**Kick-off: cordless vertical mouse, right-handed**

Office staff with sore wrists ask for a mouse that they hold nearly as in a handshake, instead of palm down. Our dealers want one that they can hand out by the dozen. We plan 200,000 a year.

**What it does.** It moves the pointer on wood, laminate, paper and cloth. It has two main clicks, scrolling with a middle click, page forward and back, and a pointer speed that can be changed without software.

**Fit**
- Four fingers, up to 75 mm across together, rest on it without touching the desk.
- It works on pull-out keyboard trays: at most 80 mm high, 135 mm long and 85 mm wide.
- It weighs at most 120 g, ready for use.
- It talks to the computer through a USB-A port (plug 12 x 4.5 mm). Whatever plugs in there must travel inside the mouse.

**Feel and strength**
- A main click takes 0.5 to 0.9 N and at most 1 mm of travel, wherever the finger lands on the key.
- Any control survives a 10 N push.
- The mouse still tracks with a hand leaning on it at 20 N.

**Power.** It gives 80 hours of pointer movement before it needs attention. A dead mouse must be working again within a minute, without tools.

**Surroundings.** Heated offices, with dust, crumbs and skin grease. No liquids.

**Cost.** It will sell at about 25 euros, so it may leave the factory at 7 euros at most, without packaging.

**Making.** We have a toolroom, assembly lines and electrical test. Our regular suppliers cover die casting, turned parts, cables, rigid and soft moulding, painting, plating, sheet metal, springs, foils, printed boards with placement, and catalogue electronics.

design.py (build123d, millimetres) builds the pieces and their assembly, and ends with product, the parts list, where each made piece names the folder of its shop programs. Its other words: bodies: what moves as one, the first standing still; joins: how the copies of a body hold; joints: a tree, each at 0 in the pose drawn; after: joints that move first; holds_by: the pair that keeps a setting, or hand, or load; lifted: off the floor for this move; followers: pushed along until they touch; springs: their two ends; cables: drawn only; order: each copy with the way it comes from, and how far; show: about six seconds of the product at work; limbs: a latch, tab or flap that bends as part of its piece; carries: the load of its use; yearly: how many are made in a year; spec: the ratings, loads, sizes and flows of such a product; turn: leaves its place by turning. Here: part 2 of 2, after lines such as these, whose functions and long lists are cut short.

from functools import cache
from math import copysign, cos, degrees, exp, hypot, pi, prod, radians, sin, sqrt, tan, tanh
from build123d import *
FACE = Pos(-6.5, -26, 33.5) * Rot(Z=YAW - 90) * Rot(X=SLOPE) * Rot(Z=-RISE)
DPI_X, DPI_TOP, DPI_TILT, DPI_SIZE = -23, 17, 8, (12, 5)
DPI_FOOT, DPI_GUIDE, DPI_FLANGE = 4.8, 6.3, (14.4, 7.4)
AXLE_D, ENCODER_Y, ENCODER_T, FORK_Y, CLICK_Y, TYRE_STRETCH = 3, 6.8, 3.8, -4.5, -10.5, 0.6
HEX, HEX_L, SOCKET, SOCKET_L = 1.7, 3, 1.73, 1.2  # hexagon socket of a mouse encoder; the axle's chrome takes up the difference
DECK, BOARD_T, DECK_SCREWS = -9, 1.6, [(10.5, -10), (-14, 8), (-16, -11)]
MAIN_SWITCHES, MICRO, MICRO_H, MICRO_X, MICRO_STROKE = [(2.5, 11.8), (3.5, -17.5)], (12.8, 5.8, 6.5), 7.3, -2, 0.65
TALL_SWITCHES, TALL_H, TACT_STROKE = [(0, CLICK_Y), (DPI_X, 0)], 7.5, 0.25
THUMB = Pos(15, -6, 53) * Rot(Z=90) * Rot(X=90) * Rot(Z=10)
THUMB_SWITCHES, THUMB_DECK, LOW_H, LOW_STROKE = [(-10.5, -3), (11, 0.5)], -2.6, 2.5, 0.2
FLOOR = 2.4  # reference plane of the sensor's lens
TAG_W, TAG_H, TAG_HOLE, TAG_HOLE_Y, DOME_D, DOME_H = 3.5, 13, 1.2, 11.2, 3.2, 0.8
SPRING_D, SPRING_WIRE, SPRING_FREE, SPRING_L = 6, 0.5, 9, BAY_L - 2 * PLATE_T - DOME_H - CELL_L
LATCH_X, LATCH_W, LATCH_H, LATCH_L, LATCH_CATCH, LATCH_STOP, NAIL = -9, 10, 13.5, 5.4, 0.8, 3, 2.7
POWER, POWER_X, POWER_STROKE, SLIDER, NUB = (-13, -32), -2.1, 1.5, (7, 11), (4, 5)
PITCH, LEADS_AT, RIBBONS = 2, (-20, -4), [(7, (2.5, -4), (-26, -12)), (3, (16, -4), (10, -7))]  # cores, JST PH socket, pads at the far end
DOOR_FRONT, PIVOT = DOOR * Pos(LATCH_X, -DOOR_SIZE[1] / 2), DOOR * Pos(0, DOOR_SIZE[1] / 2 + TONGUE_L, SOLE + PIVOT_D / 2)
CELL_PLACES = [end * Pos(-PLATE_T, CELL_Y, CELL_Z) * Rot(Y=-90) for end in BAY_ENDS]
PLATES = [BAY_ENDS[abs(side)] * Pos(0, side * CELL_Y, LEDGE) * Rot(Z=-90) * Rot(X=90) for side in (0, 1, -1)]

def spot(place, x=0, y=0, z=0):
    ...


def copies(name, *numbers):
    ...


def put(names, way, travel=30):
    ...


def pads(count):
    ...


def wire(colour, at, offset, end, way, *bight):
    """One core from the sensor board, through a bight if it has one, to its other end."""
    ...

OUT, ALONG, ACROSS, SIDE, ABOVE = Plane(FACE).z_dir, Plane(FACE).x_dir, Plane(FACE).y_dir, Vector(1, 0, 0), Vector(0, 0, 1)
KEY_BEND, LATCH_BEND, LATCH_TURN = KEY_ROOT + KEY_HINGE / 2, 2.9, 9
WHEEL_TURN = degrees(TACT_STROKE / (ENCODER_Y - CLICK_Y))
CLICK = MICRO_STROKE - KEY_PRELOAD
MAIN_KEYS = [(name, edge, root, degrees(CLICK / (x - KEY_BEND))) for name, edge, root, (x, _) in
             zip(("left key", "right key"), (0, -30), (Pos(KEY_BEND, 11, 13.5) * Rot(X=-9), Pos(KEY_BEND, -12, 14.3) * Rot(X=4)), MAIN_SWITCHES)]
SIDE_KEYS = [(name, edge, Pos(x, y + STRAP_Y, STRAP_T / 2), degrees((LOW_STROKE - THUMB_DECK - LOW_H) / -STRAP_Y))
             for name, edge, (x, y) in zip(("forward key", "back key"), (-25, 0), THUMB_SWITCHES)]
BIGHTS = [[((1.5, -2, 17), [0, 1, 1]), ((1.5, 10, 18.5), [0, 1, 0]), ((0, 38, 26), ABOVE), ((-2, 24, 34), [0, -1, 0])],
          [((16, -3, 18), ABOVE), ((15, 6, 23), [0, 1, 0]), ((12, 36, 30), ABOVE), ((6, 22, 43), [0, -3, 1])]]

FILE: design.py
# Push switches: joint, piece, copy, place, stroke, board, what presses it
SWITCHES = [("left click", "Microswitch", 1, FACE * Pos(*MAIN_SWITCHES[0], DECK), CLICK, "Switch board-1", "left key"),
            ("right click", "Microswitch", 2, FACE * Pos(*MAIN_SWITCHES[1], DECK), CLICK, "Switch board-1", "right key"),
            ("middle click", "Tactile switch", 1, FACE * Pos(*TALL_SWITCHES[0], DECK), TACT_STROKE, "Switch board-1", "Wheel hub-1"),
            ("resolution click", "Tactile switch", 2, FACE * Pos(*TALL_SWITCHES[1], DECK), TACT_STROKE, "Switch board-1", "Resolution key-1"),
            ("forward click", "Thumb switch", 1, THUMB * Pos(*THUMB_SWITCHES[0], THUMB_DECK), LOW_STROKE, "Thumb board-1", "forward key"),
            ("back click", "Thumb switch", 2, THUMB * Pos(*THUMB_SWITCHES[1], THUMB_DECK), LOW_STROKE, "Thumb board-1", "back key")]

MADE = {("Thumb shell", "Finger shell", "Key cover", "Thumb keys", "Resolution key"): ("ABS", "glossy black plastic"),
        ("Base", "Cell door", "Power slider"): ("ABS", "matt black plastic"),  # fine grain
        ("Wheel hub",): ("ABS", "chrome"), ("Tyre",): ("TPE", "black rubber"),
        ("Front foot", "Rear foot", "Side foot"): ("PET", "black plastic"),
        ("Bridge contact", "End contact"): ("steel DC01", "nickel"), ("Cell spring",): ("spring steel", "nickel"),
        ("Sensor board", "Switch board", "Thumb board"): ("FR4", "green")}
UNITS = {("Microswitch", "Microswitch plunger"): "microswitch 12.8 x 5.8 x 6.5, 0.7 N, 30 V 0.1 A",
         ("Tactile switch", "Tactile switch plunger"): "tactile switch 6 x 6 x 7.5, 0.6 N, 12 V 50 mA",
         ("Thumb switch", "Thumb switch plunger"): "tactile switch 4.2 x 3.2 x 2.5, 1 N, 12 V 50 mA",
         ("Encoder", "Encoder rotor"): "mouse wheel encoder 9 mm, 24 detents, 5 V 1 mA",
         ("Power switch", "Power switch knob"): "slide switch 6.7 x 2.7 with detent, 6 V 0.3 A"}
FEET = ["Front foot-1", "Rear foot-1", *copies("Side foot", 1, 2)]

product = {
    "name": "Vertical wireless mouse",
    "yearly": 200000,
    "pieces": {**{name: {"folder": name.lower().replace(" ", "_"), "material": material, "finish": finish}
                  for names, (material, finish) in MADE.items() for name in names},
               **{name: {"bought": unit, "finish": f"{colour} plastic"} for pair, unit in UNITS.items() for name, colour in zip(pair, ("black", "white"))},
               "Lens": {"bought": "optical mouse lens with prism", "material": "PC", "finish": "clear"},
               "LED": {"bought": "infrared LED 3 mm, 850 nm, 1.3 V at 5 mA, 50 mA at most", "finish": "clear"},
               "Receiver": {"bought": "2.4 GHz USB-A nano receiver", "finish": "black plastic", "grams": 2},
               "Cell": {"bought": "CELL AAA", "grams": 11.5}, "Screw": {"bought": "TAPPING 2x7"}, "Short screw": {"bought": "TAPPING 2x5"}},
    "bodies": {"case": ["Base-1"], "rotor": ["Encoder rotor-1"], "wheel": ["Wheel hub-1", "Tyre-1"], "resolution key": ["Resolution key-1"],
               "slider": ["Power slider-1", "Power switch knob-1"], "door": ["Cell door-1"],
               **{f"{joint} plunger": [f"{kind} plunger-{n}"] for joint, kind, n, *_ in SWITCHES}},
    # The stowed receiver is gripped by four ribs and pulls out by hand
    "joins": [*[["Finger shell-1", name, "snap"] for name in ("Key cover-1", "left key", "right key")], ["Tyre-1", "Wheel hub-1", "press"],
              *[[name, "Base-1", "glue"] for name in FEET],
              *[[name, "Base-1", "press"] for name in ("Bridge contact-1", "End contact-1", "End contact-2", "Receiver-1")],
              ["Cell spring-1", "Bridge contact-1", "solder"], ["Cell spring-2", "End contact-1", "solder"],
              ["Encoder-1", "Switch board-1", "solder"], ["Power switch-1", "Sensor board-1", "solder"], ["LED-1", "Sensor board-1", "solder"],
              *[[f"{kind}-{n}", on, "solder"] for _, kind, n, _, _, on, _ in SWITCHES]],
    "joints": [{"name": "scroll", "type": "hinge", "on": "case", "moves": "rotor", "at": spot(FACE), "axis": ACROSS,
                "holds_by": ["Encoder-1", "Encoder rotor-1"]},
               {"name": "wheel press", "type": "hinge", "on": "rotor", "moves": "wheel", "at": spot(FACE, y=ENCODER_Y), "axis": ALONG, "range": [0, WHEEL_TURN]},
               {"name": "resolution", "type": "slide", "on": "case", "moves": "resolution key", "at": spot(FACE, DPI_X, 0, DPI_FOOT), "axis": -OUT,
                "range": [0, TACT_STROKE]},
               {"name": "power", "type": "slide", "on": "case", "moves": "slider", "at": [*POWER, FLOOR], "axis": [0, 1, 0], "range": [0, POWER_STROKE],
                "holds_by": ["Power switch-1", "Power switch knob-1"]},
               # The door has no stop: it is swung about this far, then unhooked from its bars and taken off
               {"name": "door", "type": "hinge", "on": "case", "moves": "door", "at": spot(PIVOT), "axis": SIDE, "range": [0, 60],
                "after": {"latch": LATCH_TURN}, "lifted": True},
               *[{"name": joint, "type": "slide", "on": "case", "moves": f"{joint} plunger", "at": spot(place), "axis": -Plane(place).z_dir, "range": [0, stroke]}
                 for joint, _, _, place, stroke, *_ in SWITCHES]],

    "limbs": [*[{"name": name, "of": "Key cover-1", "box": [[KEY_BEND, y, -20], [40, y + 30, 20]], "at": spot(FACE * root), "axis": Plane(FACE * root).y_dir,
                 "range": [0, turn]} for name, y, root, turn in MAIN_KEYS],
              *[{"name": name, "of": "Thumb keys-1", "box": [[x, root.position.Y, THUMB_DECK], [x + 25, 10, 10]], "at": spot(THUMB * root),
                 "axis": -Plane(THUMB * root).x_dir, "range": [0, turn]} for name, x, root, turn in SIDE_KEYS],
              {"name": "latch", "of": "Cell door-1", "at": spot(DOOR_FRONT, 0, LATCH_BEND, LATCH_H - 0.6), "axis": SIDE, "range": [0, LATCH_TURN],
               "box": [spot(DOOR_FRONT, -(LATCH_W + 5) / 2, -2), spot(DOOR_FRONT, (LATCH_W + 5) / 2, LATCH_BEND, LATCH_H + 1)]}],
    "followers": [{"joint": joint, "between": [f"{kind} plunger-{n}", by], "toward": -1} for joint, kind, n, *_, by in SWITCHES],
    "springs": [{"copy": f"Cell spring-{n}", "from": ["case", spot(place)], "to": ["case", spot(place, z=SPRING_L)]} for n, place in enumerate(CELL_PLACES, 1)],
    "cables": [*[wire(colour, LEADS_AT, x, spot(plate, 0, TAG_HOLE_Y), SIDE) for colour, x, plate in zip(("red", "black"), pads(2), PLATES[:0:-1])],
               *[wire("grey", RIBBONS[0][1], x, spot(FACE * Pos(*RIBBONS[0][2]), 0, x, DECK), -OUT, *BIGHTS[0]) for x in pads(RIBBONS[0][0])],
               *[wire("grey", RIBBONS[1][1], x, spot(THUMB * Pos(*RIBBONS[1][2]), x, 0, THUMB_DECK - BOARD_T), SIDE, *BIGHTS[1]) for x in pads(RIBBONS[1][0])]],
    "order": [
        {"put": ["Base-1"]},
        {"group": "bridge", "steps": [{"put": ["Bridge contact-1"]}, put(["Cell spring-1"], -SIDE)]}, put(["@bridge"], ABOVE),
        {"group": "minus", "steps": [{"put": ["End contact-1"]}, put(["Cell spring-2"], SIDE)]}, put(["@minus"], ABOVE),
        put(["End contact-2", "Power slider-1", "Lens-1"], ABOVE),
        {"group": "sensor", "steps": [{"put": ["Sensor board-1"]}, put(["Power switch-1", "Power switch knob-1"], -ABOVE), put(["LED-1"], ABOVE)]},
        put(["@sensor"], ABOVE), put(copies("Short screw", 1, 2), ABOVE),
        {"group": "top", "steps": [
            {"put": ["Thumb shell-1"]}, put(["Thumb keys-1"], -SIDE),
            {"group": "thumb", "steps": [{"put": ["Thumb board-1"]}, *[put([f"{kind}-{n}", f"{kind} plunger-{n}"], SIDE) for _, kind, n, *_ in SWITCHES[4:]]]},
            put(["@thumb"], -SIDE), put(copies("Screw", 7, 8), -SIDE),
            {"group": "finger", "steps": [
                {"put": ["Finger shell-1"]}, put(["Resolution key-1"], -OUT),
                {"group": "deck", "steps": [
                    {"put": ["Switch board-1"]}, put(["Encoder-1", "Encoder rotor-1"], OUT),
                    *[put([f"{kind}-{n}", f"{kind} plunger-{n}"], OUT) for _, kind, n, *_ in SWITCHES[:4]],
                    {"group": "wheel", "steps": [{"put": ["Wheel hub-1"]}, put(["Tyre-1"], ACROSS)]},
                    {"put": ["@wheel"], "path": [ACROSS * -HEX_L, OUT * 30]}]},
                put(["@deck"], -OUT, 40), put(copies("Screw", 9, 10, 11), -OUT)]},
            put(["@finger"], -SIDE, 50), put(copies("Screw", 5, 6), -SIDE), put(["Key cover-1"], OUT)]},
        # Leads and ribbons are soldered to the loose boards, and the two ribbons plugged in as the top goes on; these are no steps here
        put(["@top"], ABOVE), put(copies("Screw", 1, 2), -ABOVE), put(copies("Screw", 3, 4), -OUT),
        put([*FEET, "Receiver-1"], -ABOVE),
        *[{"put": [f"Cell-{n}"], "path": [Plane(place).z_dir * -0.5, ABOVE * -30]} for n, place in enumerate(CELL_PLACES, 1)],
        {"put": ["Cell door-1"], "turn": {"at": spot(PIVOT), "axis": SIDE, "angle": 90}, "path": [[0, -2, 0], ABOVE * -30]}],
    "show": [{"move": {"power": POWER_STROKE}, "seconds": 0.3}, {"light": True, "seconds": 0.4}, {"move": {"scroll": 360}, "seconds": 2},
             *[{"move": {joint: end * pressed}, "seconds": 0.3}
               for joint, *_, end in [*MAIN_KEYS, ("wheel press", WHEEL_TURN), *SIDE_KEYS, ("resolution", TACT_STROKE)]
               for pressed in (1, 0)]],
    "carries": [{"on": ["Finger shell-1", "Thumb shell-1"], "newtons": 20}],
    "spec": {"size": [120, 76, 72.5], "grams": 105, "volts": 3, "watts": 0.03,
             "work": [{"drive": drive, "by": "finger", "out": joint, "travel": stroke} for joint, _, _, _, stroke, _, drive in SWITCHES if drive.endswith("key")]},
}
